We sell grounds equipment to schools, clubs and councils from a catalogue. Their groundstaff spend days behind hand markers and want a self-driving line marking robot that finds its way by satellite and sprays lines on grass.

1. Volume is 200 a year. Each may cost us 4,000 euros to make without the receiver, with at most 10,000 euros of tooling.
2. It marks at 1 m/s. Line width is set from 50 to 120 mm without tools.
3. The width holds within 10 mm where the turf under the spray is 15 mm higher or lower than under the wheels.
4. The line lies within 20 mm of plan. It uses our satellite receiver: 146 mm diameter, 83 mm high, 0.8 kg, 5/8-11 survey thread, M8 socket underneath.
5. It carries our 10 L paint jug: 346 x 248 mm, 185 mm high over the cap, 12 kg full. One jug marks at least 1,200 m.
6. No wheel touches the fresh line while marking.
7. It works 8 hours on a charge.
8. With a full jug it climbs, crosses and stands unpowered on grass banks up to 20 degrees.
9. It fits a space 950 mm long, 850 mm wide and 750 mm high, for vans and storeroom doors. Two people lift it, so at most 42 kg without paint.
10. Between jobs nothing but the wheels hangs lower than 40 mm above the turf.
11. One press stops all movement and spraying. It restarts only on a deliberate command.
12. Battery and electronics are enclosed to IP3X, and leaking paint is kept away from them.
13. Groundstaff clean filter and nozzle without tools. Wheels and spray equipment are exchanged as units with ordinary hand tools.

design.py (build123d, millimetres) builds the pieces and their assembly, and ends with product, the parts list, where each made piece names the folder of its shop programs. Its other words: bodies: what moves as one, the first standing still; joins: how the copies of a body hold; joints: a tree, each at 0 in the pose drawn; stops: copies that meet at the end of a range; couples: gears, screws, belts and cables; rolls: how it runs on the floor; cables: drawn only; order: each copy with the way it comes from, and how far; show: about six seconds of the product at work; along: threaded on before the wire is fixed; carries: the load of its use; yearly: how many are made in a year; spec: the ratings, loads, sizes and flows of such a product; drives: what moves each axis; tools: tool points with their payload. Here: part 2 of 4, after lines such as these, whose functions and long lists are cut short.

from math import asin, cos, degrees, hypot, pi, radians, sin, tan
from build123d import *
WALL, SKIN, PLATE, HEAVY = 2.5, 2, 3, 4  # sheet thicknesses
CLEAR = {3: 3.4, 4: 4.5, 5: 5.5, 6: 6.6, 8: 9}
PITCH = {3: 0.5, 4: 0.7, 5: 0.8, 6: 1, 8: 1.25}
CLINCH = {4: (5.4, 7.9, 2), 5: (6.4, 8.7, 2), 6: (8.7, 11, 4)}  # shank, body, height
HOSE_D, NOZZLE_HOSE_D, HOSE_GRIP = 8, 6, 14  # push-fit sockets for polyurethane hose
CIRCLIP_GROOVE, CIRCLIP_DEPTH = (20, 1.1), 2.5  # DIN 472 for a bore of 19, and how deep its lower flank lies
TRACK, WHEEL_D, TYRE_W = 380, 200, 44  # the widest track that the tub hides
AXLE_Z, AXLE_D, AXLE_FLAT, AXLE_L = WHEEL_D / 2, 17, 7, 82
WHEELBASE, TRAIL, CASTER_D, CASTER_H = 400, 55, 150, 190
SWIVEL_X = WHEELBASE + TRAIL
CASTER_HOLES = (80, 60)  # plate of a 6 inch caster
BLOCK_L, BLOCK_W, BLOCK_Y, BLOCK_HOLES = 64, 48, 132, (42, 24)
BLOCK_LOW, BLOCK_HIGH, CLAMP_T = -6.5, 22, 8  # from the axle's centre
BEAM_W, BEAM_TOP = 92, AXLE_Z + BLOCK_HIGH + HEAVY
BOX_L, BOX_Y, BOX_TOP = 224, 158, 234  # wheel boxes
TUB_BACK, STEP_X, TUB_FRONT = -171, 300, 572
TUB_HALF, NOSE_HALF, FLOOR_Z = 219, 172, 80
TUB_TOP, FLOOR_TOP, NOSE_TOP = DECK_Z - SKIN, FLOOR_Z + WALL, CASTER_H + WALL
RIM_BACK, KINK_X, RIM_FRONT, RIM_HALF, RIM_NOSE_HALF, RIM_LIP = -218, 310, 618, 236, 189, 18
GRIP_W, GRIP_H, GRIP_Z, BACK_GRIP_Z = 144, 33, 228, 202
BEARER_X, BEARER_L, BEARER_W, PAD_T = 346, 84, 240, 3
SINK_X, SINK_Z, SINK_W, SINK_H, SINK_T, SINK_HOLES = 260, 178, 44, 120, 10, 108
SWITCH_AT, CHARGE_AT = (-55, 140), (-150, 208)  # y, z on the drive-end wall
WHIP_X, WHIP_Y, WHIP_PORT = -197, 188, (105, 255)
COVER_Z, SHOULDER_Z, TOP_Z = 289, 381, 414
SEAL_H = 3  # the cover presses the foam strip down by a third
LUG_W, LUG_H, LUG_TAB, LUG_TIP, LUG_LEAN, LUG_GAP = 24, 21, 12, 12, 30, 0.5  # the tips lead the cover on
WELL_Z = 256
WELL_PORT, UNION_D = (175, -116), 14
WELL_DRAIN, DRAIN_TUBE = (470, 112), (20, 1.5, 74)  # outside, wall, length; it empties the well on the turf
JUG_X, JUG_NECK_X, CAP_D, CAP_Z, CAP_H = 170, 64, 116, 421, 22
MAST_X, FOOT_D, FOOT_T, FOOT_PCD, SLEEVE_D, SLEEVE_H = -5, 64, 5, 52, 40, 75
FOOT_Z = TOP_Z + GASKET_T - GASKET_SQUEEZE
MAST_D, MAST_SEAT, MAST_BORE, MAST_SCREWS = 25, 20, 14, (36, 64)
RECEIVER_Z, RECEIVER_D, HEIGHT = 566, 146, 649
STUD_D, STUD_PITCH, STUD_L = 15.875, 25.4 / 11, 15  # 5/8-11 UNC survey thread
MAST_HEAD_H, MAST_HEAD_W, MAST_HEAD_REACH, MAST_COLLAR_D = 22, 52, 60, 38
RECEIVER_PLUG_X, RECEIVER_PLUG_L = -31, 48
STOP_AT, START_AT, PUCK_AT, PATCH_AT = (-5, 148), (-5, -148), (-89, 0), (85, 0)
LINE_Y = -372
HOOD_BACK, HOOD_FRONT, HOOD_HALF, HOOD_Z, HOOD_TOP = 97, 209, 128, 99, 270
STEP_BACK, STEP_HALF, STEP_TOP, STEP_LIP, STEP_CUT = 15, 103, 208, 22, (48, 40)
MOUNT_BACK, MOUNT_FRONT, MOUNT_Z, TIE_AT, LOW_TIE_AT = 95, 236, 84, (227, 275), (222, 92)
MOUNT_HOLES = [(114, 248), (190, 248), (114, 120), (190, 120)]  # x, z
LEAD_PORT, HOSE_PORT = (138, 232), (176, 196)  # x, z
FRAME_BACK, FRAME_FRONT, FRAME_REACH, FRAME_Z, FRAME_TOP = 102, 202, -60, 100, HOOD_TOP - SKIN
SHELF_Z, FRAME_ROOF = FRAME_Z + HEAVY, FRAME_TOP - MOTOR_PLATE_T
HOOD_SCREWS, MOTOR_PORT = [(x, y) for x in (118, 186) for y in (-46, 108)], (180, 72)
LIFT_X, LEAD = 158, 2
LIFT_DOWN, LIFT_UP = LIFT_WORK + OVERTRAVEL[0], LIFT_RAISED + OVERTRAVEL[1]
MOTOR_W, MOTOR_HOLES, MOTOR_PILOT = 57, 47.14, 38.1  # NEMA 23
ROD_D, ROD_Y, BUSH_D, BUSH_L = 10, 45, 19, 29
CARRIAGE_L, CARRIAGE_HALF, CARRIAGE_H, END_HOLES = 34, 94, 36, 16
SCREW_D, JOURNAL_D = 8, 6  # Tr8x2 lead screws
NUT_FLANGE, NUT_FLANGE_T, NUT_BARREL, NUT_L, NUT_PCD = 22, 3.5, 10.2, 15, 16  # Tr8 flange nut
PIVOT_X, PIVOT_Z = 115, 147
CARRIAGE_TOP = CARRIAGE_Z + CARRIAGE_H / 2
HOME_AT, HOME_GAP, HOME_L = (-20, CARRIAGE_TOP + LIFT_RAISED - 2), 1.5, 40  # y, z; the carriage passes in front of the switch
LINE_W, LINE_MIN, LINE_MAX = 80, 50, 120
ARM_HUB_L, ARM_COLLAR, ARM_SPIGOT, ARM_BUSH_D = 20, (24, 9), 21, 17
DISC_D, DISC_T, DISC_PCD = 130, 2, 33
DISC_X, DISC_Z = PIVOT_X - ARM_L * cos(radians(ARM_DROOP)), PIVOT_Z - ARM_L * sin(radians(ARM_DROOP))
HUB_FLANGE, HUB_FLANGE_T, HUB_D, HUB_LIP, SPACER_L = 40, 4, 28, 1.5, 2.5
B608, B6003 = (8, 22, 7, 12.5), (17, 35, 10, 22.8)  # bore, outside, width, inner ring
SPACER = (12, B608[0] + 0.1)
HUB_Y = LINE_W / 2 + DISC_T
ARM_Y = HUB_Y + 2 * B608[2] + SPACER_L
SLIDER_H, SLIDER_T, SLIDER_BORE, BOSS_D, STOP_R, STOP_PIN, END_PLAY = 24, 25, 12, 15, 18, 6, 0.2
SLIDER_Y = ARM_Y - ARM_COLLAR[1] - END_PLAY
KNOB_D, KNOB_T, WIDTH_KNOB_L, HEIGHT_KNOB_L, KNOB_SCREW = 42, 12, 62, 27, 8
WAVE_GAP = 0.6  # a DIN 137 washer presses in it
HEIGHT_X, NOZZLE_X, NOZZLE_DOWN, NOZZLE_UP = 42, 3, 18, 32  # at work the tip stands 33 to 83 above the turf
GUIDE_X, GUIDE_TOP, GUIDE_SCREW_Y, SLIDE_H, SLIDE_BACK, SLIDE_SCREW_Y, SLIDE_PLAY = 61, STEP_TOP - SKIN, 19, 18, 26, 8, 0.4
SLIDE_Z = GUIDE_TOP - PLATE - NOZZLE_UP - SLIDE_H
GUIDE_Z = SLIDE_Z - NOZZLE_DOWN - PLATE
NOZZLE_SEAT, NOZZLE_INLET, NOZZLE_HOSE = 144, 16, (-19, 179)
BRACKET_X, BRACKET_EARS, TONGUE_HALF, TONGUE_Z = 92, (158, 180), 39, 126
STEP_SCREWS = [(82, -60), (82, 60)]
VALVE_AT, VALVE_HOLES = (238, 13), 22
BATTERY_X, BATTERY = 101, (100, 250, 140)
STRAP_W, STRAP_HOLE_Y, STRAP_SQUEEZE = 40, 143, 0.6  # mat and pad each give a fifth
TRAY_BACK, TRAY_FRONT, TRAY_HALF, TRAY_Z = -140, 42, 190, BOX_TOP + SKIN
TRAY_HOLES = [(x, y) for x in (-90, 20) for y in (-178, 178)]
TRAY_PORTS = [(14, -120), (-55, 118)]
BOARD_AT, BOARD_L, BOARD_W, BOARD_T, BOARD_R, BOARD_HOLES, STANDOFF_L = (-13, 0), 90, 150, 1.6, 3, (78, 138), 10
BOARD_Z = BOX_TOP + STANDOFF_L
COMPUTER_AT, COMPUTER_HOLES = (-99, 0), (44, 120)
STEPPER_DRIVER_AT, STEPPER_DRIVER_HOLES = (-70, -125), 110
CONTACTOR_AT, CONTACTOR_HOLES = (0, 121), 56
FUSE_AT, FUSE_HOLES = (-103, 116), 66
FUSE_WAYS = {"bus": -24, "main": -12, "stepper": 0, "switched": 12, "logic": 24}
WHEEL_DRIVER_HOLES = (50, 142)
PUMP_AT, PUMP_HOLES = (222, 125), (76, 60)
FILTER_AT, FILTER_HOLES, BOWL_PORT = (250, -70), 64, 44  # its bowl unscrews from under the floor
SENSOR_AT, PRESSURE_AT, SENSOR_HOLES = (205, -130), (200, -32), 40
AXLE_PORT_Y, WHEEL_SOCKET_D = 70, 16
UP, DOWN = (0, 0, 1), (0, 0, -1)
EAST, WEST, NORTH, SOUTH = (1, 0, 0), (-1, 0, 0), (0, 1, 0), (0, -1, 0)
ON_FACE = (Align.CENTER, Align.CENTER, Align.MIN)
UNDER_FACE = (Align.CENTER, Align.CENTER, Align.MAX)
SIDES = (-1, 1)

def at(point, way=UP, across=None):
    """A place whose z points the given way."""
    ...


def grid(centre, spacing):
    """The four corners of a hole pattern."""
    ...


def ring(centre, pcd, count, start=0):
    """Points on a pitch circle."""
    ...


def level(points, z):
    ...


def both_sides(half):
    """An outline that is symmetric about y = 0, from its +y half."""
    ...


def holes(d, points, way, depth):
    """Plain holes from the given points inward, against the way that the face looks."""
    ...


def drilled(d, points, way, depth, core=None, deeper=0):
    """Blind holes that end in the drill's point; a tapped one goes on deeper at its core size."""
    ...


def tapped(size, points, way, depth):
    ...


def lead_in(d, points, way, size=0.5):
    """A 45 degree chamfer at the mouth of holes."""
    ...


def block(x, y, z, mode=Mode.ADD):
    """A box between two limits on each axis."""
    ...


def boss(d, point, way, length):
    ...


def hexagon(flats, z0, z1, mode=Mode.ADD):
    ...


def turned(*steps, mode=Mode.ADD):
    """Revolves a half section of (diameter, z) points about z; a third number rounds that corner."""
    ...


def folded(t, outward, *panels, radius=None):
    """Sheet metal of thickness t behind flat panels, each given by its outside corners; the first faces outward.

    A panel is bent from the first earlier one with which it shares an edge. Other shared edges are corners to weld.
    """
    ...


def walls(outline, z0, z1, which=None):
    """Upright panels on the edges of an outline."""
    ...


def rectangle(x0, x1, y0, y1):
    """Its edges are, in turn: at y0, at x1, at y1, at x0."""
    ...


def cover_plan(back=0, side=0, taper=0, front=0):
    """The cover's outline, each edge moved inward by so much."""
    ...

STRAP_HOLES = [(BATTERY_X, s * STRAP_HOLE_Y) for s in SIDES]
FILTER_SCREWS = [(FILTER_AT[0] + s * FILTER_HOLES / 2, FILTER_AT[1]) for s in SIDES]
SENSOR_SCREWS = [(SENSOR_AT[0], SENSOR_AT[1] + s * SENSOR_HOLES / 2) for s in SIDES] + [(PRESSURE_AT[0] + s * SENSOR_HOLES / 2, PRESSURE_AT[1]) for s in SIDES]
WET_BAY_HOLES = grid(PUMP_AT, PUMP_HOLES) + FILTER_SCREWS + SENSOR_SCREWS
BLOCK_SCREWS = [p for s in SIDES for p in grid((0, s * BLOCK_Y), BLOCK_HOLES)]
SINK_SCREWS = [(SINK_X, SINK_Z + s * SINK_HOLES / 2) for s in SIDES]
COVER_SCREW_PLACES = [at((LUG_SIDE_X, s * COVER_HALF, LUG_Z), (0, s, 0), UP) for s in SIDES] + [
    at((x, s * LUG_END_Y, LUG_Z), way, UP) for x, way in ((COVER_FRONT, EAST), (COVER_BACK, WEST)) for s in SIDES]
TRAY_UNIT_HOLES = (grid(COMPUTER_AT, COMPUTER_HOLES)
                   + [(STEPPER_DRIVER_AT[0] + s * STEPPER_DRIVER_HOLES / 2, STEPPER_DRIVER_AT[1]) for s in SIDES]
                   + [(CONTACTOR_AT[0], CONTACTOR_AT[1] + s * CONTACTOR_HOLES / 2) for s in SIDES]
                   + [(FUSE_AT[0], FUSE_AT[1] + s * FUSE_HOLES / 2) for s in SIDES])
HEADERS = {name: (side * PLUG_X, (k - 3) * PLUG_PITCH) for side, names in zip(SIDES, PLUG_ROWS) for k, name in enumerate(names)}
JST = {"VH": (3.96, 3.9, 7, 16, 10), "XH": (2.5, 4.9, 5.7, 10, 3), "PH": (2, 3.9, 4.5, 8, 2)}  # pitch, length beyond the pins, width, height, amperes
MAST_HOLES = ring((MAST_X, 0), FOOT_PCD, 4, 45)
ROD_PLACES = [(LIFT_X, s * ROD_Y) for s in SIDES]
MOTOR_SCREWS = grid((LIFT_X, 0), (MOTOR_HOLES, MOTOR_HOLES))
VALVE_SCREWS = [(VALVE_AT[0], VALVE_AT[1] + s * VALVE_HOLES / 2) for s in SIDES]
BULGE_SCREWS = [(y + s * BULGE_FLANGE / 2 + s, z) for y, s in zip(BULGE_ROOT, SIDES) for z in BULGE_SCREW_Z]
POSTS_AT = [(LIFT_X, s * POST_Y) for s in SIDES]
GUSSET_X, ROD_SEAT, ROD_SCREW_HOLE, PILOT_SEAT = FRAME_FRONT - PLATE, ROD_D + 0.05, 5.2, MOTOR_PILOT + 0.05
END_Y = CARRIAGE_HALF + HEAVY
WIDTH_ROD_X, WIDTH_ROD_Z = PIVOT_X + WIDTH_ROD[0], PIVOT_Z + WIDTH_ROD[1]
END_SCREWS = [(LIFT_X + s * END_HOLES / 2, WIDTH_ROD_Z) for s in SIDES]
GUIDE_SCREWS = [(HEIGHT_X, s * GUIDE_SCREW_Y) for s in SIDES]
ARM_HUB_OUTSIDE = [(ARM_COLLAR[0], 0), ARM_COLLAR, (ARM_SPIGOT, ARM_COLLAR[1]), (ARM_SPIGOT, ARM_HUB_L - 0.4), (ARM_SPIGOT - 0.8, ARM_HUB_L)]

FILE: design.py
def make_arm_hub():  # welded into the arm, then reamed for its bush
    with BuildPart() as hub:
        turned((ARM_BUSH_D, 0), *ARM_HUB_OUTSIDE, (ARM_BUSH_D, ARM_HUB_L))
        lead_in(ARM_BUSH_D, [(0, 0, ARM_HUB_L)], UP, 0.3)
    return hub.part


def make_disc():
    with BuildPart() as disc:
        with BuildSketch():
            Circle(DISC_D / 2)
            Circle(B608[1] / 2 - 1.5, mode=Mode.SUBTRACT)
            with PolarLocations(DISC_PCD / 2, 3):
                Circle(CLEAR[3] / 2, mode=Mode.SUBTRACT)
        extrude(amount=DISC_T)
    return disc.part


HUB_L = 2 * B608[2] + HUB_LIP
HUB_OUTSIDE = [(HUB_FLANGE - 1, 0), (HUB_FLANGE, 0.5), (HUB_FLANGE, HUB_FLANGE_T), (HUB_D, HUB_FLANGE_T), (HUB_D, HUB_L - 0.5), (HUB_D - 1, HUB_L)]
HUB_BORE = [(B608[1] - 3, HUB_L), (B608[1] - 3, 2 * B608[2]), (B608[1], 2 * B608[2]), (B608[1], 0.5), (B608[1] + 1, 0)]
PIN_L = ARM_Y - HUB_Y - 0.3
PIN_OUTSIDE = [(11, -DISC_T), (12, 0.5 - DISC_T), (12, 0), (B608[0], 0), (B608[0], PIN_L - 0.4), (B608[0] - 0.8, PIN_L)]


def make_disc_hub():
    with BuildPart() as hub:
        turned(*HUB_OUTSIDE, *HUB_BORE)
        holes(3, level(ring((0, 0), DISC_PCD, 3), 0), DOWN, HUB_FLANGE_T)
    return hub.part


def make_disc_pin():
    with BuildPart() as pin:
        turned((0, -DISC_T), *PIN_OUTSIDE, (0, PIN_L))
        tapped(5, [(0, 0, PIN_L)], UP, 10)
    return pin.part


def make_spacer(outside, bore, length):
    with BuildPart() as spacer:
        turned((bore, 0), (outside, 0), (outside, length), (bore, length))
    return spacer.part


def make_disc_spacer():
    return make_spacer(*SPACER, SPACER_L)


def knob_outside(neck, length):
    grip = length - KNOB_T
    return [(neck - 1, 0), (neck, 0.5), (neck, grip), (KNOB_D - 2, grip), (KNOB_D, grip + 1), (KNOB_D, length - 1), (KNOB_D - 2, length)]


def make_knob(neck, length, bore, depth):
    with BuildPart() as knob:
        turned((0, 0), *knob_outside(neck, length), (0, length))
        drilled(bore, [(0, 0, 0)], DOWN, depth)
        drilled(10, [(0, 0, length)], UP, 1.5)
        holes(4, [(-neck / 2, 0, KNOB_SCREW)], WEST, neck / 2)
    return knob.part


WIDTH_KNOB, HEIGHT_KNOB = (16, WIDTH_KNOB_L, JOURNAL_D, 24), (24, HEIGHT_KNOB_L, 8, 18)


def make_width_knob():
    return make_knob(*WIDTH_KNOB)


def make_height_knob():
    return make_knob(*HEIGHT_KNOB)


HEIGHT_THREAD = GUIDE_TOP - GUIDE_Z - 2 * PLATE
HEIGHT_SCREW_L = STEP_TOP - GUIDE_Z - PLATE + 15
HEIGHT_FLAT = (HEIGHT_SCREW_L - 13, 3.4)  # where it starts, and its distance from the axis
HEIGHT_JOURNAL = PLATE + 0.3
HEIGHT_SCREW_OUTSIDE = [(5.55, -HEIGHT_JOURNAL), (5.95, 0.2 - HEIGHT_JOURNAL), (5.95, 0), (7, 0), (8, 0.5), (8, HEIGHT_SCREW_L - 15),
                        (7.96, HEIGHT_SCREW_L - 15), (7.96, HEIGHT_SCREW_L - 0.5), (7, HEIGHT_SCREW_L)]


def make_height_screw():  # M8, held in the guide between its shoulder and an end washer
    with BuildPart() as screw:
        turned((0, -HEIGHT_JOURNAL), *HEIGHT_SCREW_OUTSIDE, (0, HEIGHT_SCREW_L))
        block((-5, -HEIGHT_FLAT[1]), (-5, 5), (HEIGHT_FLAT[0], HEIGHT_SCREW_L), Mode.SUBTRACT)
        tapped(4, [(0, 0, -HEIGHT_JOURNAL)], DOWN, 9)
    return screw.part


def make_nozzle_guide():
    web = rectangle(HEIGHT_X - 11, GUIDE_X + PLATE, -15, 15)
    back = GUIDE_X + PLATE
    top = both_sides([(HEIGHT_X - 11, GUIDE_SCREW_Y + 7), (HEIGHT_X + 7, GUIDE_SCREW_Y + 7), (back - 9, 15), (back, 15)])
    with BuildPart() as guide:
        folded(PLATE, EAST, *walls(web, GUIDE_Z, GUIDE_TOP, (1,)), level(top, GUIDE_TOP), level(web, GUIDE_Z))
        holes(8.2, [(HEIGHT_X, 0, GUIDE_TOP)], UP, PLATE)
        holes(CLEAR[4], level(GUIDE_SCREWS, GUIDE_TOP), UP, PLATE)
        holes(6.2, [(HEIGHT_X, 0, GUIDE_Z)], DOWN, PLATE)
    return guide.part


def make_nozzle_slide():
    front, back = SLIDE_BACK - HEIGHT_X, GUIDE_X - HEIGHT_X - SLIDE_PLAY
    with BuildPart() as slide:
        block((front, back), (-14, 14), (0, SLIDE_H))
        chamfer(slide.edges().filter_by(Axis.Y).group_by(Axis.X)[-1], 3)
        holes(8, [(0, 0, SLIDE_H)], UP, SLIDE_H)
        tapped(4, [(front, s * SLIDE_SCREW_Y, SLIDE_H / 2) for s in SIDES], WEST, 10)
    return slide.part


def make_nozzle_arm():
    shelf = rectangle(NOZZLE_X - 14, SLIDE_BACK, -14, 14)
    with BuildPart() as arm:
        folded(PLATE, EAST, *walls(shelf, NOZZLE_SEAT, SLIDE_Z + SLIDE_H, (1,)), level(shelf, NOZZLE_SEAT))
        holes(CLEAR[4], [(SLIDE_BACK, s * SLIDE_SCREW_Y, SLIDE_Z + SLIDE_H / 2) for s in SIDES], EAST, PLATE)
        holes(12.2, [(NOZZLE_X, 0, NOZZLE_SEAT)], DOWN, PLATE)
    return arm.part


# ================================================================ Standard parts

BUTTON_HEAD = {3: (5.7, 1.65, 2), 4: (7.6, 2.2, 2.5), 5: (9.5, 2.75, 3)}  # ISO 7380: head, height, key
CAP_HEAD = {3: (5.5, 3, 2.5), 4: (7, 4, 3), 5: (8.5, 5, 4), 6: (10, 6, 5), 8: (13, 8, 6)}  # ISO 4762
WASHER = {4: (9, 4.3, 0.8), 5: (10, 5.3, 1)}  # ISO 7089
LOCK_NUT = {4: (7, 3.2, 5), 5: (8, 4.7, 6.2), 8: (13, 6.8, 9.2)}  # flats, hexagon, overall


def shank(d, length):
    return [(0, -length), (d - 1.2 * PITCH[d], -length), (d, 0.6 * PITCH[d] - length), (d, 0)]


def make_button_screw(d, length):
    head, height, key = BUTTON_HEAD[d]
    with BuildPart() as screw:
        turned(*shank(d, length), (head, 0), (head, 0.15 * height), (0.8 * head, 0.65 * height), (0.45 * head, height), (0, height))
        hexagon(key, 0.4 * height, height, Mode.SUBTRACT)
    return screw.part


def make_cap_screw(d, length):
    head, height, key = CAP_HEAD[d]
    with BuildPart() as screw:
        turned(*shank(d, length), (head, 0), (head, 0.9 * height), (0.9 * head, height), (0, height))
        hexagon(key, 0.45 * height, height, Mode.SUBTRACT)
    return screw.part


def make_countersunk_screw(d, length):
    with BuildPart() as screw:
        turned(*shank(d, length)[:-1], (d, -0.62 * d), (2.24 * d, 0), (0, 0))
        hexagon(0.6 * d, -0.4 * d, 0, Mode.SUBTRACT)
    return screw.part


def make_set_screw(d, length):
    with BuildPart() as screw:
        turned(*shank(d, length), (0, 0))
        hexagon(d / 2, -d / 2, 0, Mode.SUBTRACT)
    return screw.part


def make_nut(d, flats, height, overall=None):
    with BuildPart() as nut:
        hexagon(flats, 0, height)
        if overall:
            boss(0.9 * flats, (0, 0, height), UP, overall - height)
        holes(d, [(0, 0, 0)], DOWN, overall or height)
    return nut.part


def make_clinch_nut(d):
    pilot, body, height = CLINCH[d]
    with BuildPart() as nut:
        turned((d, -0.9), (pilot, -0.9), (pilot, 0), (body, 0), (body, height), (d, height))
    return nut.part


def make_e_clip(groove, outside, t):
    with BuildPart() as clip:
        turned((groove, 0), (outside, 0), (outside, t), (groove, t))
        block((-0.41 * groove, 0.41 * groove), (0, outside), (0, t), Mode.SUBTRACT)
    return clip.part


def make_circlip():
    """DIN 472, 19 x 1."""
    with BuildPart() as clip:
        turned((15.6, 0), (CIRCLIP_GROOVE[0], 0), (CIRCLIP_GROOVE[0], 1), (15.6, 1))
        block((0, 11), (-2, 2), (0, 1), Mode.SUBTRACT)
    return clip.part


def make_dowel(d, length):
    with BuildPart() as dowel:
        turned((0, 0), (d - 1, 0), (d, 0.5), (d, length - 0.5), (d - 1, length), (0, length))
    return dowel.part


def make_inner_ring(size):
    return make_spacer(size[3], size[0], size[2])


def make_outer_ring(size):
    bore, outside, width, inner = size
    with BuildPart() as race:
        turned((inner + 0.2, 0.3), (outside - 4, 0.3), (outside - 4, 0), (outside, 0), (outside, width), (outside - 4, width), (outside - 4, width - 0.3), (inner + 0.2, width - 0.3))
    return race.part


def make_grommet(hole, sheet, bore):
    """A push-in grommet: a flange in front, and a tapered bead that snaps through."""
    lip, bead = hole + 5, hole + 1.6
    with BuildPart() as grommet:
        turned((bore, 0.5), (bore + 2, 1.5), (lip, 1.5), (lip, 0), (hole, 0), (hole, -sheet), (bead, -sheet), (hole - 0.5, -sheet - 2), (bore, -sheet - 2))
    return grommet.part


def make_o_ring(bore, cord):
    with BuildPart() as o_ring:
        Torus((bore + cord) / 2, cord / 2)
    return o_ring.part


def make_grip_trim():  # pushed on the top edge of a hand slot
    with BuildPart() as trim:
        with BuildSketch(Plane.XZ):
            with Locations((6.5, 2)):
                RectangleRounded(17, 10, 4)
        extrude(amount=GRIP_W / 2 - 4, both=True)
        block((0, WALL), (-GRIP_W, GRIP_W), (0, 10), Mode.SUBTRACT)
    return trim.part


def make_cover_seal():
    with BuildPart() as seal:
        with BuildSketch():
            Polygon(*cover_plan(*[-3.5] * 4), align=None)
            Polygon(*cover_plan(*[2.5] * 4), align=None, mode=Mode.SUBTRACT)
        extrude(amount=SEAL_H)
    return seal.part


# ================================================================ Bought units: running gear, insides

RIM_D, MAGNET_D, STATOR_D, STATOR_W, STATOR_SLOTS = 146, 128, 127, 22, 27
STATOR_BORE, STATOR_GRIP, FLUX_RING = 84, 0.05, (142, 134, 24)  # the ring's outside, bore and width
HUB_BEARING_Z = (-18, 6)


def make_hub_axle():
    """The stator is pressed on the drum at the edge of its web."""
    seat, drum = STATOR_BORE + STATOR_GRIP, STATOR_BORE - 6
    with BuildPart() as axle:
        turned((8, -AXLE_L), (AXLE_D - 1, -AXLE_L), (AXLE_D, 0.5 - AXLE_L), (AXLE_D, -8), (22, -8), (22, -2), (seat, -2), (seat, STATOR_W / 2 - 1), (seat - 1, STATOR_W / 2),
               (drum, STATOR_W / 2), (drum, 2), (22, 2), (22, 6), (AXLE_D, 6), (AXLE_D, 16), (0, 16), (0, -4), (8, -4))
        block((-AXLE_D, AXLE_D), (AXLE_FLAT, AXLE_D), (-AXLE_L, BLOCK_Y + BLOCK_W / 2 - TRACK / 2), Mode.SUBTRACT)
        holes(5, [(11, 0, -5)], EAST, 22)  # the leads' way from the bore, through the web, to the winding
        holes(8, level(ring((0, 0), 34, 2), 2), UP, 4)
    return axle.part


def make_hub_stator():
    with BuildPart() as stator:
        with BuildSketch():
            Circle(STATOR_D / 2)
            Circle(STATOR_BORE / 2, mode=Mode.SUBTRACT)
            with PolarLocations(55, STATOR_SLOTS):
                Rectangle(18, 5, mode=Mode.SUBTRACT)
        extrude(amount=STATOR_W / 2, both=True)
    return stator.part


def make_hub_winding():
    with BuildPart() as winding:
        with BuildSketch():
            with PolarLocations(53.5, STATOR_SLOTS):
                Rectangle(15, 5)
        extrude(amount=STATOR_W / 2, both=True)
        for s in SIDES:
            turned((90, s * STATOR_W / 2), (124, s * STATOR_W / 2), (120, s * 15), (94, s * 15))
    return winding.part


def make_hub_encoder():
    return make_spacer(76, 46, 3)


def make_hub_brake():
    """Coil, springs and armature, on the stator's web; without current they grip the disc on the lid."""
    return make_spacer(82, 46, 11)


def make_hub_brake_disc():
    return make_spacer(82, 43, 3.3)


def make_hub_flux_ring():
    """Steel, cast into the rotor's rim; it closes the flux behind the magnets."""
    return Pos(0, 0, -FLUX_RING[2] / 2) * make_spacer(*FLUX_RING)


def make_hub_rotor():
    with BuildPart() as rotor:
        turned((0, 17), (31, 17), (31, 16), (B6003[1], 16), (B6003[1], 6), (43, 6), (43, 16.5), (134, 16.5), (134, -18), (RIM_D, -18), (RIM_D, 20), (120, 21), (50, 21), (44, 22), (0, 22))
        add(make_hub_flux_ring(), mode=Mode.SUBTRACT)
    return rotor.part


def make_hub_magnets():
    with BuildPart() as magnets:
        turned((MAGNET_D, -12), (134, -12), (134, 12), (MAGNET_D, 12))
        with PolarLocations(MAGNET_D / 2, 30):
            Box(4, 1.2, 24, mode=Mode.SUBTRACT)
    return magnets.part


def make_hub_lid():
    with BuildPart() as lid:
        turned((30, -24), (44, -24), (50, -21), (RIM_D, -21), (RIM_D, -18), (134, -18), (134, -16.5), (43, -16.5), (43, -8), (B6003[1], -8), (B6003[1], -18), (30, -18))
        with Locations(*level(ring((0, 0), 138, 6), -21)):
            Cylinder(3.5, 2, align=UNDER_FACE)
    return lid.part


def make_hub_seal():
    with BuildPart() as seal:
        turned((AXLE_D + 0.1, -24), (30, -24), (30, -19), (27, -19), (27, -22.5), (21, -22.5), (19, -20), (AXLE_D + 0.1, -20))
    return seal.part


def make_drive_tyre():
    half = TYRE_W / 2
    with BuildPart() as tyre:
        turned((RIM_D, -half + 2), (RIM_D + 8, -half), (WHEEL_D, -half, 16), (WHEEL_D, half, 16), (RIM_D + 8, half), (RIM_D, half - 2))
    return tyre.part


def make_caster_plate():
    with BuildPart() as plate:
        with BuildSketch():
            RectangleRounded(100, 85, 8)
            with GridLocations(*CASTER_HOLES, 2, 2):
                Circle(CLEAR[8] / 2, mode=Mode.SUBTRACT)
        extrude(amount=-4)
        turned((0, -4), (74, -4), (74, -11), (70, -14), (14, -14), (14, -22.2), (44, -22.2), (40, -27), (0, -27))  # ball races and kingpin
    return plate.part


def make_caster_fork():
    axle = (-TRAIL, CASTER_D / 2 - CASTER_H)
    with BuildPart() as fork:
        turned((14.2, -14.1), (72, -14.1), (78, -17), (78, -22.1), (14.2, -22.1))
        for y in (-27, 31):
            with BuildSketch(Plane.XZ.offset(-y)):
                Polygon((-23, -18), (23, -18), (23, -32), ring(axle, 42, 1, -33)[0], ring(axle, 42, 1, 155)[0], (-30, -30), align=None)
                with Locations(axle):
                    Circle(21)
                    Circle(6, mode=Mode.SUBTRACT)
            extrude(amount=4)
    return fork.part


def make_caster_axle():
    with BuildPart() as axle:
        turned((0, -42), (12, -42), (12, 31), (0, 31))
        hexagon(18, 31, 38)
        hexagon(18, -40, -31)
    return axle.part


def make_caster_hub():
    half = [(12.2, 26.8), (32, 26.8), (32, 24), (46, 24), (50, 8), (78, 8), (82, 21), (98, 21)]
    with BuildPart() as hub:
        turned(*half, *[(d, -z) for d, z in half[::-1]])
        with PolarLocations(32, 6):  # ribs
            Box(20, 4, 36)
    return hub.part


def make_caster_tyre():
    with BuildPart() as tyre:
        turned((98, -21), (108, -23), (CASTER_D, -22, 13), (CASTER_D, 22, 13), (108, 23), (98, 21))
    return tyre.part


# ================================================================ Bought units: head

MOTOR_STACK = (0, 12, 43, 55, 75)  # front flange, laminations, rear cap, encoder cover
MOTOR_PLUG, MOTOR_PLUG_Z = (12, 8, 14), (49, 65)


def make_motor_slice(k):
    low, high = MOTOR_STACK[k:k + 2]
    with BuildPart() as motor:
        with BuildSketch(Plane.XY.offset(low)):
            RectangleRounded(MOTOR_W, MOTOR_W, 4)
            Circle((4.1, 17, 4.1, 10)[k], mode=Mode.SUBTRACT)
        extrude(amount=high - low)
        with BuildSketch(Plane.XY.offset(max(low, 5))):
            with GridLocations(MOTOR_W, MOTOR_W, 2, 2):
                RectangleRounded(19, 19, 4)
        extrude(amount=high, mode=Mode.SUBTRACT)
        if k == 0:
            turned((8.2, -1.6), (MOTOR_PILOT, -1.6), (MOTOR_PILOT, 0), (8.2, 0))
            holes(5, level(grid((0, 0), (MOTOR_HOLES, MOTOR_HOLES)), 0), DOWN, 5)
        if k == 3:
            boss(22, (0, 0, high - 3), UP, 3)
            for x, y in grid((0, 0), (44, 26)):  # screw heads
                boss(5.5, (x, y, high), UP, 2)
    return motor.part


def make_motor_rotor():
    with BuildPart() as rotor:
        turned((0, 0), (8, 0), (8, 12.2), (33, 12.2), (33, 42.8), (8, 42.8), (8, 58), (18, 58), (18, 60), (0, 60))
    return rotor.part


def make_lift_screw():
    """The motor's own shaft; the motor's bearings take the thrust."""
    foot = SHELF_Z + 3 - FRAME_TOP
    with BuildPart() as screw:
        turned((0, foot), (SCREW_D - 2, foot), (SCREW_D, foot + 1), (SCREW_D, 0), (0, 0))
    return screw.part


POST_L = FRAME_ROOF - CARRIAGE_TOP - LIFT_UP


def make_stop_post():
    with BuildPart() as post:
        hexagon(7, -POST_L, 0)
        holes(4, [(0, 0, 0)], UP, 12)
    return post.part


NUT_Y = SLIDER_Y - SLIDER_T
KNOB_Y = END_Y + WAVE_GAP


def make_width_screw():
    collar, shoulder = NUT_Y - NUT_FLANGE_T - (LINE_W - LINE_MIN) / 2, CARRIAGE_HALF - 1.05
    free_end = 0.6 - shoulder  # the wave washer draws the other shoulder against its bush
    with BuildPart() as screw:
        turned((0, -KNOB_Y), (5, -KNOB_Y), (5.96, 0.5 - KNOB_Y), (5.96, free_end), (SCREW_D, free_end), (SCREW_D, -collar), (10, -collar), (10, collar), (SCREW_D, collar),
               (SCREW_D, shoulder), (5.96, shoulder), (5.96, KNOB_Y + 21.5), (5, KNOB_Y + 22), (0, KNOB_Y + 22))
        block((-4, -2.5), (-4, 4), (KNOB_Y + 2, KNOB_Y + 22), Mode.SUBTRACT)
    return screw.part


def make_lead_nut():
    with BuildPart() as nut:
        turned((SCREW_D + 0.1, NUT_FLANGE_T - NUT_L), (NUT_BARREL, NUT_FLANGE_T - NUT_L), (NUT_BARREL, 0), (NUT_FLANGE, 0), (NUT_FLANGE, NUT_FLANGE_T), (SCREW_D + 0.1, NUT_FLANGE_T))
        holes(3.5, level(ring((0, 0), NUT_PCD, 4), 0), DOWN, NUT_FLANGE_T)
    return nut.part


LIFT_ROD_L, WIDTH_ROD_L = FRAME_TOP - 1 - SHELF_Z, 2 * CARRIAGE_HALF


def make_guide_rod(length):
    with BuildPart() as rod:
        turned((0, 0), (ROD_D - 1, 0), (ROD_D - 0.01, 0.5), (ROD_D - 0.01, length - 0.5), (ROD_D - 1, length), (0, length))
        holes(5, [(0, 0, 0)], DOWN, 14)
        holes(5, [(0, 0, length)], UP, 14)
    return rod.part


def make_flanged_bush():
    with BuildPart() as bush:
        turned((6.04, -1), (12, -1), (12, 0), (8.04, 0), (8.04, 3), (6.04, 3))
    return bush.part


def make_home_switch():
    with BuildPart() as switch:
        turned((0, 0), (8, 0), (8, HOME_L), (5, HOME_L), (5, HOME_L + 2), (0, HOME_L + 2))
    return switch.part


def push_fit(point, way, depth, hose=HOSE_D):
    """A socket that grips the hose, and the passage behind it."""
    holes(hose, [point], way, HOSE_GRIP)
    holes(hose - 2, [point], way, depth)


def make_valve():
    with BuildPart() as valve:
        block((-15, 15), (-38, 38), (0, 22))
        with BuildSketch(Plane.XY.offset(22)):
            RectangleRounded(30, 36, 5)
        extrude(amount=38)
        for y, hose in ((-30, NOZZLE_HOSE_D), (30, HOSE_D)):
            boss(hose + 6, (0, y, 22), UP, 14)
            push_fit((0, y, 36), UP, 24, hose)
        boss(12, (0, 0, 60), UP, 8)
        holes(4, [(0, s * VALVE_HOLES / 2, 0) for s in SIDES], DOWN, 10)
    return valve.part


def make_nozzle_body():
    with BuildPart() as body:
        turned((4, NOZZLE_INLET), (10.5, NOZZLE_INLET), (10.5, 12), (12, 12), (12, 0), (20, 0), (20, -30), (18, -30), (18, -38), (4, -38))
        boss(18, (-8, 0, -14), WEST, 24)
        push_fit((0, 0, NOZZLE_INLET), UP, NOZZLE_INLET, NOZZLE_HOSE_D)
    return body.part


def make_nozzle_check_cap():
    with BuildPart() as cap:
        turned((0, 10), (18, 10), (18, 0), (26, 0), (26, 14, 3), (0, 14))
        with PolarLocations(13.5, 10):
            Cylinder(1.5, 14, align=ON_FACE, mode=Mode.SUBTRACT)
    return cap.part


def make_nozzle_tip():
    with BuildPart() as tip:
        turned((5, -38), (18, -38), (18, -30), (24, -30), (24, -41), (12, -42), (9, -46), (1.5, -46), (5, -42))
        block((-0.6, 0.6), (-6, 6), (-46, -44.5), Mode.SUBTRACT)
    return tip.part


# ================================================================ Bought units: paint circuit

JUG_L, JUG_HALF, JUG_CORNER, JUG_WALL = 346, 124, 52, 1.6
JUG_CROWN = [(0, 135), (24, 160), (115, 160), (140, 172), (158, 171), (198, 122), (262, 122), (302, 171), (320, 172), (JUG_L, 148)]  # x, height; 33 free under the handle


def jug_shape(inset):
    """A smooth solid through rounded sections along x."""
    sections = []
    for k in range(37):
        x = inset + (JUG_L - 2 * inset) * (1 - cos(pi * k / 36)) / 2
        (x0, z0), (x1, z1) = next(pair for pair in zip(JUG_CROWN, JUG_CROWN[1:]) if pair[1][0] >= x - 1e-6)
        height = z0 + (z1 - z0) * (1 - cos(pi * (x - x0) / (x1 - x0))) / 2
        corner = max(JUG_CORNER - 4 - min(x, JUG_L - x), 0)
        half = JUG_HALF - JUG_CORNER + (JUG_CORNER ** 2 - corner ** 2) ** 0.5
        with BuildSketch(Plane.YZ.offset(x)) as section:
            with Locations((0, height / 2)):
                RectangleRounded(2 * (half - inset), height - 2 * inset, 26 - inset)
        sections.append(section.sketch.face())
    return Solid.make_loft([section.outer_wire() for section in sections])


JUG_NECK_TOP = CAP_Z + CAP_H - 4 - WELL_Z - SKIN


def make_jug():
    outside, inside = jug_shape(0), jug_shape(JUG_WALL)
    with BuildPart() as jug:
        add(outside)
        boss(100, (JUG_NECK_X, 0, 140), UP, JUG_NECK_TOP - 140)
        with BuildSketch(Plane.YZ.offset(155)):  # handle
            with Locations((0, 165)):
                RectangleRounded(28, 20, 8)
        extrude(amount=150)
        add(inside, mode=Mode.SUBTRACT)
        holes(88, [(JUG_NECK_X, 0, JUG_NECK_TOP)], UP, 45)
    return jug.part


def make_jug_cap():
    with BuildPart() as cap:
        turned((100, 0), (CAP_D, 0), (CAP_D, CAP_H, 6), (12, CAP_H), (12, CAP_H - 4), (100, CAP_H - 4))
        with PolarLocations(CAP_D / 2 + 1, 24):
            Cylinder(2, CAP_H - 7, align=ON_FACE, mode=Mode.SUBTRACT)
        holes(1.5, [(-20, 20, CAP_H)], UP, 4)  # lets air in as the paint is drawn
    return cap.part


CAP_SPOUT, SPOUT_L = Vector(-0.3, -1, 0.3).normalized(), 22


def make_dip_tube():
    """Cap elbow with its vent, tube and intake strainer."""
    foot = WELL_Z + 8 - CAP_Z - CAP_H
    with BuildPart() as tube:
        turned((0, foot), (28, foot), (28, foot + 16), (10, foot + 20), (10, -8), (19, -8), (19, -4), (12, -4), (12, 0), (20, 0), (20, 3), (14, 3), (14, 14, 3), (0, 14))
        boss(12, (0, 0, 7), CAP_SPOUT, SPOUT_L)
        boss(6, (0, 0, 6.5), (0.6, 0.8, 0), 46)
        boss(11, (27, 36, 0), UP, 11)
        holes(6.5, [(0, 0, foot)], DOWN, 10.5 - foot)
        push_fit(Vector(0, 0, 7) + CAP_SPOUT * SPOUT_L, CAP_SPOUT, SPOUT_L)
    return tube.part


def make_pump():
    with BuildPart() as pump:
        with BuildSketch():
            RectangleRounded(PUMP_HOLES[0] + 16, PUMP_HOLES[1] + 16, 8)
            with GridLocations(*PUMP_HOLES, 2, 2):
                Circle(CLEAR[4] / 2, mode=Mode.SUBTRACT)
        extrude(amount=6)
        block((-18, 18), (-30, 30), (6, 18))
        boss(52, (0, -38, 38), NORTH, 106)
        with BuildSketch(Plane.XZ.offset(38)):
            with Locations((0, 38)):
                RectangleRounded(68, 62, 12)
        extrude(amount=40)
        for s in SIDES:
            boss(15, (s * 22, -78, 38), SOUTH, 14)
            push_fit((s * 22, -92, 38), SOUTH, 20)
        block((-12, 12), (-70, -46), (69, 80))
    return pump.part


def make_well_union():
    with BuildPart() as union:
        add(make_panel_unit(UNION_D, 20, (19, 0), (19, 3), (13, 3), (13, 12), (0, 12)))
        for z, way in ((12, UP), (-20, DOWN)):
            push_fit((0, 0, z), way, 20)
    return union.part


BOWL_D, BOWL_THREAD = 38, 12


def make_filter():
    with BuildPart() as housing:
        with BuildSketch():
            SlotCenterToCenter(FILTER_HOLES, 16)
            Circle(BOWL_PORT / 2 + 5)
            with GridLocations(FILTER_HOLES, 0, 2, 1):
                Circle(CLEAR[4] / 2, mode=Mode.SUBTRACT)
        extrude(amount=3)
        turned((0, 3), (46, 3), (46, 16), (43, 20), (43, 94, 4), (0, 94))
        boss(15, (0, -35, 82), NORTH, 70)
        turned((0, 0), (BOWL_D, 0), (BOWL_D, BOWL_THREAD), (33, BOWL_THREAD), (33, 88), (0, 88), mode=Mode.SUBTRACT)
        for s in SIDES:
            push_fit((0, s * 35, 82), (0, s, 0), 35)
    return housing.part


def make_filter_bowl():
    with BuildPart() as bowl:
        turned((0, -14), (42, -14, 2), (42, 0), (BOWL_D, 0), (BOWL_D, BOWL_THREAD), (32, BOWL_THREAD), (32, -11), (0, -11))
        with PolarLocations(22, 12):
            Cylinder(2.5, 28, mode=Mode.SUBTRACT)
    return bowl.part


def make_pressure_sensor():
    with BuildPart() as sensor:
        with BuildSketch():
            SlotCenterToCenter(SENSOR_HOLES, 14)
            with GridLocations(SENSOR_HOLES, 0, 2, 1):
                Circle(CLEAR[4] / 2, mode=Mode.SUBTRACT)
        extrude(amount=3)
        boss(22, (0, 0, 0), UP, 70)
        boss(15, (0, -22, 38), NORTH, 44)
        for s in SIDES:
            push_fit((0, s * 22, 38), (0, s, 0), 22)
    return sensor.part


def make_liquid_sensor():
    with BuildPart() as sensor:
        with BuildSketch():
            SlotCenterToCenter(SENSOR_HOLES, 14, rotation=90)
            with GridLocations(0, SENSOR_HOLES, 1, 2):
                Circle(CLEAR[4] / 2, mode=Mode.SUBTRACT)
        extrude(amount=3)
        block((-18, 14), (-12, 12), (0, 28))
        boss(14, (-9, 0, 28), UP, 12)
        boss(14, (14, 0, 16), EAST, 10)
        push_fit((-9, 0, 40), UP, 28)
        push_fit((24, 0, 16), EAST, 35)
    return sensor.part


# ================================================================ Bought units: electrics

def make_cased_unit(flange, case, screws, plugs):
    """A case on a mounting flange; each plug is a box given by its limits."""
    with BuildPart() as unit:
        with BuildSketch():
            RectangleRounded(*flange, 3)
            with Locations(*screws):
                Circle(CLEAR[4] / 2, mode=Mode.SUBTRACT)
        extrude(amount=3)
        with BuildSketch():
            RectangleRounded(*case[:2], 2.5)
        extrude(amount=case[2])
        for plug in plugs:
            block(*plug)
    return unit.part

def make_wheel_driver():
    plugs = [((-56, -48), (y - 12, y + 12), (8, 24)) for y in (-48, 0, 48)] + [((6, 22), (y - 6, y + 6), (31, 38)) for y in (-55, -35)]
    return make_cased_unit((97, 152), (97, 130, 31), grid((0, 0), WHEEL_DRIVER_HOLES), plugs)


def make_computer():
    plugs = [((-18, -10), (y - 4, y + 4), (36, 44)) for y in (-40, -20, 0, 20, 40)] + [((10, 20), (-18, -2), (36, 44))]
    return make_cased_unit((64, 132), (64, 106, 36), grid((0, 0), COMPUTER_HOLES), plugs)


def make_stepper_driver():
    plugs = [((x - 13, x + 13), (18, 28), (34, 42)) for x in (-30, 0, 30)]
    return make_cased_unit((120, 75), (98, 75, 34), [(s * STEPPER_DRIVER_HOLES / 2, 0) for s in SIDES], plugs)


def make_contactor():
    plugs = [((x - 6, x + 6), (-4, 16), (44, 52)) for x in (-11, 11)] + [((-6, 6), (-18, -10), (44, 50))]
    return make_cased_unit((40, 68), (40, 42, 44), [(0, s * CONTACTOR_HOLES / 2) for s in SIDES], plugs)


def make_fuse_block():
    plugs = [((x - 4, x + 4), span, (22, 28)) for way, x in FUSE_WAYS.items() for span in ([(-24, 24)] if way == "bus" else [(-24, -12), (12, 24)])]
    return make_cased_unit((64, 78), (64, 54, 22), [(0, s * FUSE_HOLES / 2) for s in SIDES], plugs)


def make_brake_resistor():
    return make_cased_unit((36, SINK_H), (36, 94, 14), [(0, s * SINK_HOLES / 2) for s in SIDES], [((-6, 6), (30, 42), (14, 19))])


BATTERY_POSTS = [(-35, 70), (-35, 100), (-35, -95)]  # plus, minus, charge lead


def make_battery():
    with BuildPart() as battery:
        with BuildSketch():
            RectangleRounded(*BATTERY[:2], 6)
        extrude(amount=BATTERY[2])
        for post in level(BATTERY_POSTS, BATTERY[2]):
            boss(14, post, UP, 7)
    return battery.part


def make_plug(length, width, height):
    """A keyed header with its plug in it."""
    with BuildPart() as plug:
        Box(width, length, height, align=ON_FACE)
        block((width / 2, width / 2 + 1), (-1.5, 1.5), (height / 2, height))
    return plug.part


def make_board_plug(series, ways):
    pitch, ends, width, height, amperes = JST[series]
    return make_plug((ways - 1) * pitch + ends, width, height)


def make_panel_unit(thread, length, *front):
    """A round unit that goes through a panel from z = 0 and takes a nut behind it."""
    with BuildPart() as unit:
        turned((0, -length), (thread - 1, -length), (thread, 0.5 - length), (thread, 0), *front)
    return unit.part


WHEEL_CONNECTOR, HEAD_CONNECTOR = (WHEEL_SOCKET_D, 10, 22), (22, 28, 36)  # thread, the socket's reach, the plug's length
COUPLING_L = 7


def make_round_socket(d, reach, length):
    return make_panel_unit(d, 16, (d + 5, 0), (d + 5, 3), (d - 2, 3), (d - 2, reach), (0, reach))


def make_round_plug(d, reach, length):
    """A keyed plug with its coupling ring, where it sits on its socket."""
    mouth = reach - COUPLING_L
    with BuildPart() as plug:
        turned((d - 2, mouth), (d + 3, mouth), (d + 3, mouth + 0.6 * length), (d - 4, mouth + 0.6 * length), (d - 6, mouth + length), (0, mouth + length), (0, reach), (d - 2, reach))
    return plug.part


STOP_TRAVEL = 4


def make_stop_body():
    return make_panel_unit(22, 40, (28, 0), (28, 5), (24, 8), (12.2, 8), (12.2, -8), (0, -8))


def make_stop_mushroom():
    with BuildPart() as mushroom:
        turned((0, STOP_TRAVEL - 8), (12, STOP_TRAVEL - 8), (12, 12), (22, 12), (31, 15), (31, 22, 3), (0, 23))
    return mushroom.part


def make_start_button():
    return make_panel_unit(22, 32, (27, 0), (25, 2), (19, 2), (19, 0.5), (17, 0.5), (17, 1.6), (0, 1.6))


def make_main_switch():
    with BuildPart() as switch:
        add(make_panel_unit(22, 38, (44, 0), (44, 4), (30, 6), (0, 6)))
        with BuildSketch(Plane.XY.offset(6)):
            SlotOverall(40, 12)
        extrude(amount=10)
    return switch.part


def make_charge_socket():
    with BuildPart() as socket:
        add(make_panel_unit(22, 26, (0, 0)))
        with BuildSketch():
            RectangleRounded(62, 66, 6)
        extrude(amount=6)
        with BuildSketch(Plane.XY.offset(6)):  # flap
            RectangleRounded(52, 56, 5)
        extrude(amount=4)
        boss(6, (-22, -28, 8), EAST, 44)
    return socket.part


def make_puck_aerial():
    return make_panel_unit(12, 14, (82, 0), (82, 14, 5), (0, 16))


def make_patch_aerial():
    with BuildPart() as aerial:
        with BuildSketch():
            RectangleRounded(86, 84, 7)
        extrude(amount=11)
        chamfer(aerial.edges().group_by(Axis.Z)[-1], 2.5)
        add(make_panel_unit(12, 14, (0, 0)))
    return aerial.part


def make_whip_aerial():
    return make_panel_unit(8, 12, (28, 0), (28, 5), (10, 12), (5, 30), (1.6, 45), (1.6, 78), (6, 82), (6, 96), (1.6, 100), (1.6, 184), (3, 186), (3, 190), (0, 190))


BAND = (46, 63)  # the receiver's rubber bumper, above its seat


def make_receiver_base():
    with BuildPart() as base:
        turned((STUD_D, 0), (120, 0, 10), (RECEIVER_D - 10, BAND[0]), (RECEIVER_D - 10, BAND[1]), (RECEIVER_D - 16, BAND[1]), (RECEIVER_D - 16, BAND[0]), (112, 20), (0, 20), (0, 17), (STUD_D, 17))
        holes(8, [(RECEIVER_PLUG_X, 0, 0)], DOWN, 8)  # sunk socket
    return base.part


def make_receiver_plug():
    with BuildPart() as plug:
        turned((0, 7), (8, 7), (8, 0), (10, 0), (10, -30), (8, -32), (7, -RECEIVER_PLUG_L), (0, -RECEIVER_PLUG_L))
    return plug.part


def make_receiver_cap():
    with BuildPart() as cap:
        turned((0, -1), (27.5, -1), (27.5, 0), (0, 0))
    return cap.part


def make_receiver_bumper():
    with BuildPart() as bumper:
        turned((RECEIVER_D - 10, BAND[0]), (RECEIVER_D - 2, BAND[0]), (RECEIVER_D, BAND[0] + 4), (RECEIVER_D, BAND[1] - 3), (RECEIVER_D - 4, BAND[1]), (RECEIVER_D - 10, BAND[1]))
        holes(6, [(0, -RECEIVER_D / 2, sum(BAND) / 2)], SOUTH, 3)
    return bumper.part


def make_receiver_lamp():
    with BuildPart() as lamp:
        turned((0, -3), (6, -3), (6, 0, 1), (0, 0))
    return lamp.part


def make_radome():
    rim, top = RECEIVER_D / 2 - 3, HEIGHT - RECEIVER_Z
    with BuildPart() as dome:
        with BuildSketch(Plane.XZ):
            with BuildLine():
                ThreePointArc((rim, BAND[1]), (48, top - 6), (14, top))
                Polyline((14, top), (14, top - 1), (0, top - 1), (0, top - 3), (14, top - 3))
                ThreePointArc((14, top - 3), (46, top - 9), (rim - 5, BAND[1]))
                Line((rim - 5, BAND[1]), (rim, BAND[1]))
            make_face()
        revolve(axis=Axis.Z)
    return dome.part


# ================================================================ Places

def head(x, y, z):
    return x, LINE_Y + y, z


def facing(points, way):
    return [at(p, way) for p in points]


def on_head(points, z, way):
    return [at(head(x, y, z), way) for x, y in points]


def across_line(x, y, z, inward=False):
    """A pair of places at y to each side of the painted line, the outer one first."""
    return [at(head(x, s * y, z), (0, -s if inward else s, 0)) for s in SIDES]


HEAD = Location((0, LINE_Y, 0))
WHEELS = [at((0, s * TRACK / 2, AXLE_Z), (0, s, 0), (s, 0, 0)) for s in SIDES]
BLOCKS = [at((0, s * BLOCK_Y, AXLE_Z), UP, (s, 0, 0)) for s in SIDES]
CLAMP_Z = AXLE_Z - AXLE_FLAT - CLAMP_T
CASTER, CASTER_WHEEL = at((SWIVEL_X, 0, CASTER_H)), at((WHEELBASE, 0, CASTER_D / 2), NORTH)
CUPS = [at((TUB_BACK + WALL, 0, BACK_GRIP_Z), EAST), at((TUB_FRONT - WALL, 0, GRIP_Z), WEST)]
LUG_NUTS = [place * Pos(0, 0, -2 * SKIN - LUG_GAP) * Rot(180, 0, 0) for place in COVER_SCREW_PLACES]
TRIMS = [at((TUB_BACK, 0, BACK_GRIP_Z + GRIP_H / 2)), at((TUB_FRONT, 0, GRIP_Z + GRIP_H / 2), UP, WEST)]
WHEEL_SOCKETS = [at((HEAVY - BEAM_W / 2, s * AXLE_PORT_Y, AXLE_Z), EAST) for s in SIDES]
HEAD_SOCKET = at((LEAD_PORT[0], -TUB_HALF, LEAD_PORT[1]), SOUTH)
LOW_TIE, LOW_TIE_L = at((LOW_TIE_AT[0], -TUB_HALF, LOW_TIE_AT[1]), SOUTH), -TUB_HALF - LINE_Y - HOOD_HALF - WALL
BATTERY_Z = FLOOR_TOP + PAD_T - STRAP_SQUEEZE
BOARD_TOP = BOARD_Z + BOARD_T
PLUGS = {name: (BOARD_AT[0] + x, BOARD_AT[1] + y, BOARD_TOP) for name, (x, y) in HEADERS.items()}
JUG, CAP = at((JUG_X, 0, WELL_Z + SKIN)), at((JUG_X + JUG_NECK_X, 0, CAP_Z))
RECEIVER, MOTOR = at((MAST_X, 0, RECEIVER_Z)), at(head(LIFT_X, 0, FRAME_TOP))
MAST = at((MAST_X, 0, FOOT_Z + MAST_SEAT))
MOTOR_PLUGS = [MOTOR * at((MOTOR_W / 2, 0, z), EAST, UP) for z in MOTOR_PLUG_Z]
HOME_X = LIFT_X + CARRIAGE_L / 2 + HOME_GAP
NUTS = across_line(PIVOT_X, NUT_Y, PIVOT_Z, inward=True)
SLIDERS, ARM_HUBS = across_line(PIVOT_X, SLIDER_Y, PIVOT_Z), across_line(PIVOT_X, SLIDER_Y + END_PLAY, PIVOT_Z)
DISCS, DISC_HUBS = across_line(DISC_X, LINE_W / 2, DISC_Z), across_line(DISC_X, HUB_Y, DISC_Z)
DISC_BEARINGS = [place * Pos(0, 0, k * B608[2]) for place in DISC_HUBS for k in (0, 1)]
HUB_BEARINGS = [place * Pos(0, 0, z) for place in WHEELS for z in HUB_BEARING_Z]
NOZZLE = at(head(NOZZLE_X, 0, NOZZLE_SEAT))
HEIGHT_SCREW_Z = GUIDE_Z + PLATE
TRAY_UNIT_Z = TRAY_Z + 3

# Small parts: name -> (standard or description, places). Each goes in against its own z.
# Screws without a lock nut take medium threadlocker, which also seals them, except on the covers. Grommets are named by hole, sheet and bore;
# a split one goes round its lead after the plug has passed the bare hole.
FIXINGS = {
    "Floor nut": ("CLINCH M4", facing(level(WET_BAY_HOLES, FLOOR_Z), DOWN)),
    "Strap nut": ("CLINCH M5", facing(level(STRAP_HOLES, FLOOR_Z), DOWN)),
    "Box nut": ("CLINCH M4", facing(level(sorted(TRAY_HOLES, key=lambda p: p[1]), BOX_TOP - WALL), DOWN)),
    "Beam nut": ("CLINCH M4", facing(level(grid((0, 0), WHEEL_DRIVER_HOLES), BEAM_TOP - HEAVY), DOWN)),
    "Mount nut": ("CLINCH M6", facing([head(x, HOOD_HALF + WALL, z) for x, z in MOUNT_HOLES], NORTH)),
    "Lug nut": ("CLINCH M4", LUG_NUTS),
    "Plate nut": ("CLINCH M4", facing(level(TRAY_UNIT_HOLES, BOX_TOP), DOWN)),
    "Mast nut": ("CLINCH M5", facing(level(MAST_HOLES, TOP_Z - SKIN - HEAVY), DOWN)),
    "Hood nut": ("CLINCH M4", on_head(STEP_SCREWS, GUIDE_TOP - SKIN, DOWN)),
    "Front nut": ("CLINCH M4", facing([head(HOOD_FRONT - SKIN, y, z) for y, z in BULGE_SCREWS], WEST)),
    "Standoff": ("STANDOFF M3x10", facing(level(grid(BOARD_AT, BOARD_HOLES), BOX_TOP), UP)),
    "Clamp screw": ("ISO4762 M8x20", facing(level(BLOCK_SCREWS, CLAMP_Z), DOWN)),
    "Block screw": ("ISO4762 M8x16", facing(level(BLOCK_SCREWS, BEAM_TOP), UP)),
    "Caster screw": ("ISO4762 M8x25", facing(level(grid((SWIVEL_X, 0), CASTER_HOLES), NOSE_TOP + HEAVY), UP)),
    "Caster nut": ("ISO10511 M8", facing(level(grid((SWIVEL_X, 0), CASTER_HOLES), CASTER_H - 4), DOWN)),
    "Sink screw": ("ISO4762 M4x14", facing([(x, WALL + 3 - TUB_HALF, z) for x, z in SINK_SCREWS], NORTH)),
    "Driver screw": ("ISO4762 M4x10", facing(level(grid((0, 0), WHEEL_DRIVER_HOLES), BEAM_TOP + 3), UP)),
    "Pump screw": ("ISO4762 M4x12", facing(level(grid(PUMP_AT, PUMP_HOLES), FLOOR_TOP + 6), UP)),
    "Filter screw": ("ISO4762 M4x8", facing(level(FILTER_SCREWS + SENSOR_SCREWS, FLOOR_TOP + 3), UP)),
    "Strap screw": ("ISO4762 M5x8", facing(level(STRAP_HOLES, FLOOR_TOP + SKIN), UP)),
    "Unit screw": ("ISO4762 M4x8", facing(level(TRAY_UNIT_HOLES, TRAY_UNIT_Z), UP)),
    "Board screw": ("ISO7380 M3x6", facing(level(grid(BOARD_AT, BOARD_HOLES), BOARD_TOP), UP)),
    "Plate screw": ("ISO4762 M4x8", facing(level(TRAY_HOLES, TRAY_Z), UP)),
    "Cover screw": ("ISO7380 M4x8", COVER_SCREW_PLACES),
    "Mast screw": ("ISO4762 M5x14", facing(level(MAST_HOLES, FOOT_Z + FOOT_T), UP)),
    "Mast set screw": ("ISO4026 M5x8", facing([(MAST_X, MAST_D / 2 + 7.975, z) for z in (*[FOOT_Z + h for h in MAST_SCREWS], RECEIVER_Z - MAST_HEAD_H / 2)], NORTH)),
    "Tie screw": ("ISO4762 M5x20", [at(head(TIE_AT[0], HOOD_HALF - 1, TIE_AT[1]), SOUTH)]),
    "Low tie screw": ("ISO4762 M5x35", [LOW_TIE * Pos(0, 0, LOW_TIE_L + WALL)]),
    "Tie washer": ("ISO7089 M5", [at(head(TIE_AT[0], HOOD_HALF, TIE_AT[1]), SOUTH)]),
    "Tie nut": ("ISO10511 M5", [at((TIE_AT[0], SKIN - RIM_HALF, TIE_AT[1]), NORTH), at((LOW_TIE_AT[0], WALL - TUB_HALF, LOW_TIE_AT[1]), NORTH)]),
    "Head screw": ("ISO4762 M6x12", facing([head(x, HOOD_HALF - HEAVY, z) for x, z in MOUNT_HOLES], SOUTH)),
    "Rod screw": ("ISO7380 M5x16", on_head(ROD_PLACES, FRAME_Z, DOWN) + across_line(WIDTH_ROD_X, END_Y + SKIN, WIDTH_ROD_Z)),
    "Post screw": ("ISO10642 M4x16", on_head(POSTS_AT, FRAME_TOP, UP)),
    "Hood screw": ("ISO7380 M4x8", on_head(HOOD_SCREWS, HOOD_TOP, UP)),
    "Motor screw": ("ISO4762 M4x12", on_head(MOTOR_SCREWS, FRAME_TOP + 5, UP)),
    "Valve screw": ("ISO7380 M4x12", on_head(VALVE_SCREWS, FRAME_Z, DOWN)),
    "Panel screw": ("ISO7380 M4x8", facing([head(HOOD_FRONT + SKIN, y, z) for y, z in BULGE_SCREWS], EAST)),
    "Step screw": ("ISO7380 M4x8", on_head(STEP_SCREWS, STEP_TOP, UP)),
    "Guide screw": ("ISO7380 M4x12", on_head(GUIDE_SCREWS, STEP_TOP, UP)),
    "Guide nut": ("ISO10511 M4", on_head(GUIDE_SCREWS, GUIDE_TOP - PLATE, DOWN)),
    "Journal washer": ("ISO7089 M4", on_head([(HEIGHT_X, 0)], HEIGHT_SCREW_Z - HEIGHT_JOURNAL, DOWN)),
    "Journal screw": ("ISO7380 M4x8", on_head([(HEIGHT_X, 0)], HEIGHT_SCREW_Z - HEIGHT_JOURNAL - WASHER[4][2], DOWN)),
    "Slide screw": ("ISO7380 M4x12", facing([head(SLIDE_BACK - PLATE, s * SLIDE_SCREW_Y, SLIDE_Z + SLIDE_H / 2) for s in SIDES], WEST)),
    "Lift nut screw": ("ISO4762 M3x10", on_head(ring((LIFT_X, 0), NUT_PCD, 4), CARRIAGE_TOP + NUT_FLANGE_T, UP)),
    "Width nut screw": ("ISO4762 M3x10", [place * Pos(x, y, NUT_FLANGE_T) for place in NUTS for x, y in ring((0, 0), NUT_PCD, 2)]),
    "End screw": ("ISO4762 M5x16", [place for x, z in END_SCREWS for place in across_line(x, END_Y + SKIN, z)]),
    "Disc screw": ("ISO7380 M3x6", [place * Pos(x, y) * Rot(180, 0, 0) for place in DISCS for x, y in ring((0, 0), DISC_PCD, 3)]),
    "Pin washer": ("ISO7089 M5", across_line(DISC_X, ARM_Y + HEAVY, DISC_Z)),
    "Pin screw": ("ISO7380 M5x12", across_line(DISC_X, ARM_Y + HEAVY + WASHER[5][2], DISC_Z)),
    "Stop pin": ("ISO8734 6x28", across_line(PIVOT_X + STOP_R, SLIDER_Y - 14, PIVOT_Z)),
    "Width set screw": ("ISO4026 M4x5", [at(head(PIVOT_X - 7.5, -KNOB_Y - KNOB_SCREW, PIVOT_Z), WEST)]),
    "Height set screw": ("ISO4026 M4x8", [at(head(HEIGHT_X - HEIGHT_FLAT[1] - 8, 0, STEP_TOP + WAVE_GAP + KNOB_SCREW), WEST)]),
    "Aerial nut": ("ISO4035 M12", facing(level([PUCK_AT, PATCH_AT], TOP_Z - SKIN), DOWN)),
    "Nozzle nut": ("ISO4035 M12", [NOZZLE * Pos(0, 0, PLATE)]),
    "Whip nut": ("ISO4035 M8x1", facing([(WHIP_X, s * WHIP_Y, TUB_TOP) for s in SIDES], DOWN)),
    "Home nut": ("ISO4035 M8x1", [at(head(GUSSET_X, *HOME_AT), WEST), at(head(FRAME_FRONT, *HOME_AT), EAST)]),
    "Panel nut": ("panel nut M22x1", facing(level([STOP_AT, START_AT], TOP_Z - SKIN), DOWN) + facing([(TUB_BACK + WALL, *p) for p in (SWITCH_AT, CHARGE_AT)], EAST)
                  + [at((LEAD_PORT[0], WALL - TUB_HALF, LEAD_PORT[1]), NORTH)]),
    "Socket nut": ("panel nut M16x1", facing([(-BEAM_W / 2, s * AXLE_PORT_Y, AXLE_Z) for s in SIDES], WEST)),
    "Union nut": ("panel nut M14x1", [at((*WELL_PORT, WELL_Z), DOWN)]),
    "Wall hose grommet": ("rubber grommet 12 x 2.5 x 9", [at((HOSE_PORT[0], y, HOSE_PORT[1]), way) for y, way in ((WALL - TUB_HALF, NORTH), (LINE_Y + HOOD_HALF, SOUTH))]),
    "Whip grommet": ("rubber split grommet 12 x 2.5 x 2", facing([(TUB_BACK, s * WHIP_PORT[0], WHIP_PORT[1]) for s in SIDES], WEST)),
    "Plate grommet": ("rubber grommet 25 x 2 x 20", facing(level(TRAY_PORTS, TRAY_Z), UP)),
    "Drain grommet": ("rubber grommet 25 x 2.5 x 20", [at((*WELL_DRAIN, NOSE_TOP))]),
    "Bracket grommet": ("rubber grommet 12 x 2 x 7", [at(head(BRACKET_X, *NOZZLE_HOSE), WEST)]),
    "Hood grommet": ("rubber split grommet 16 x 6 x 11", [at(head(*MOTOR_PORT, FRAME_TOP))]),
}
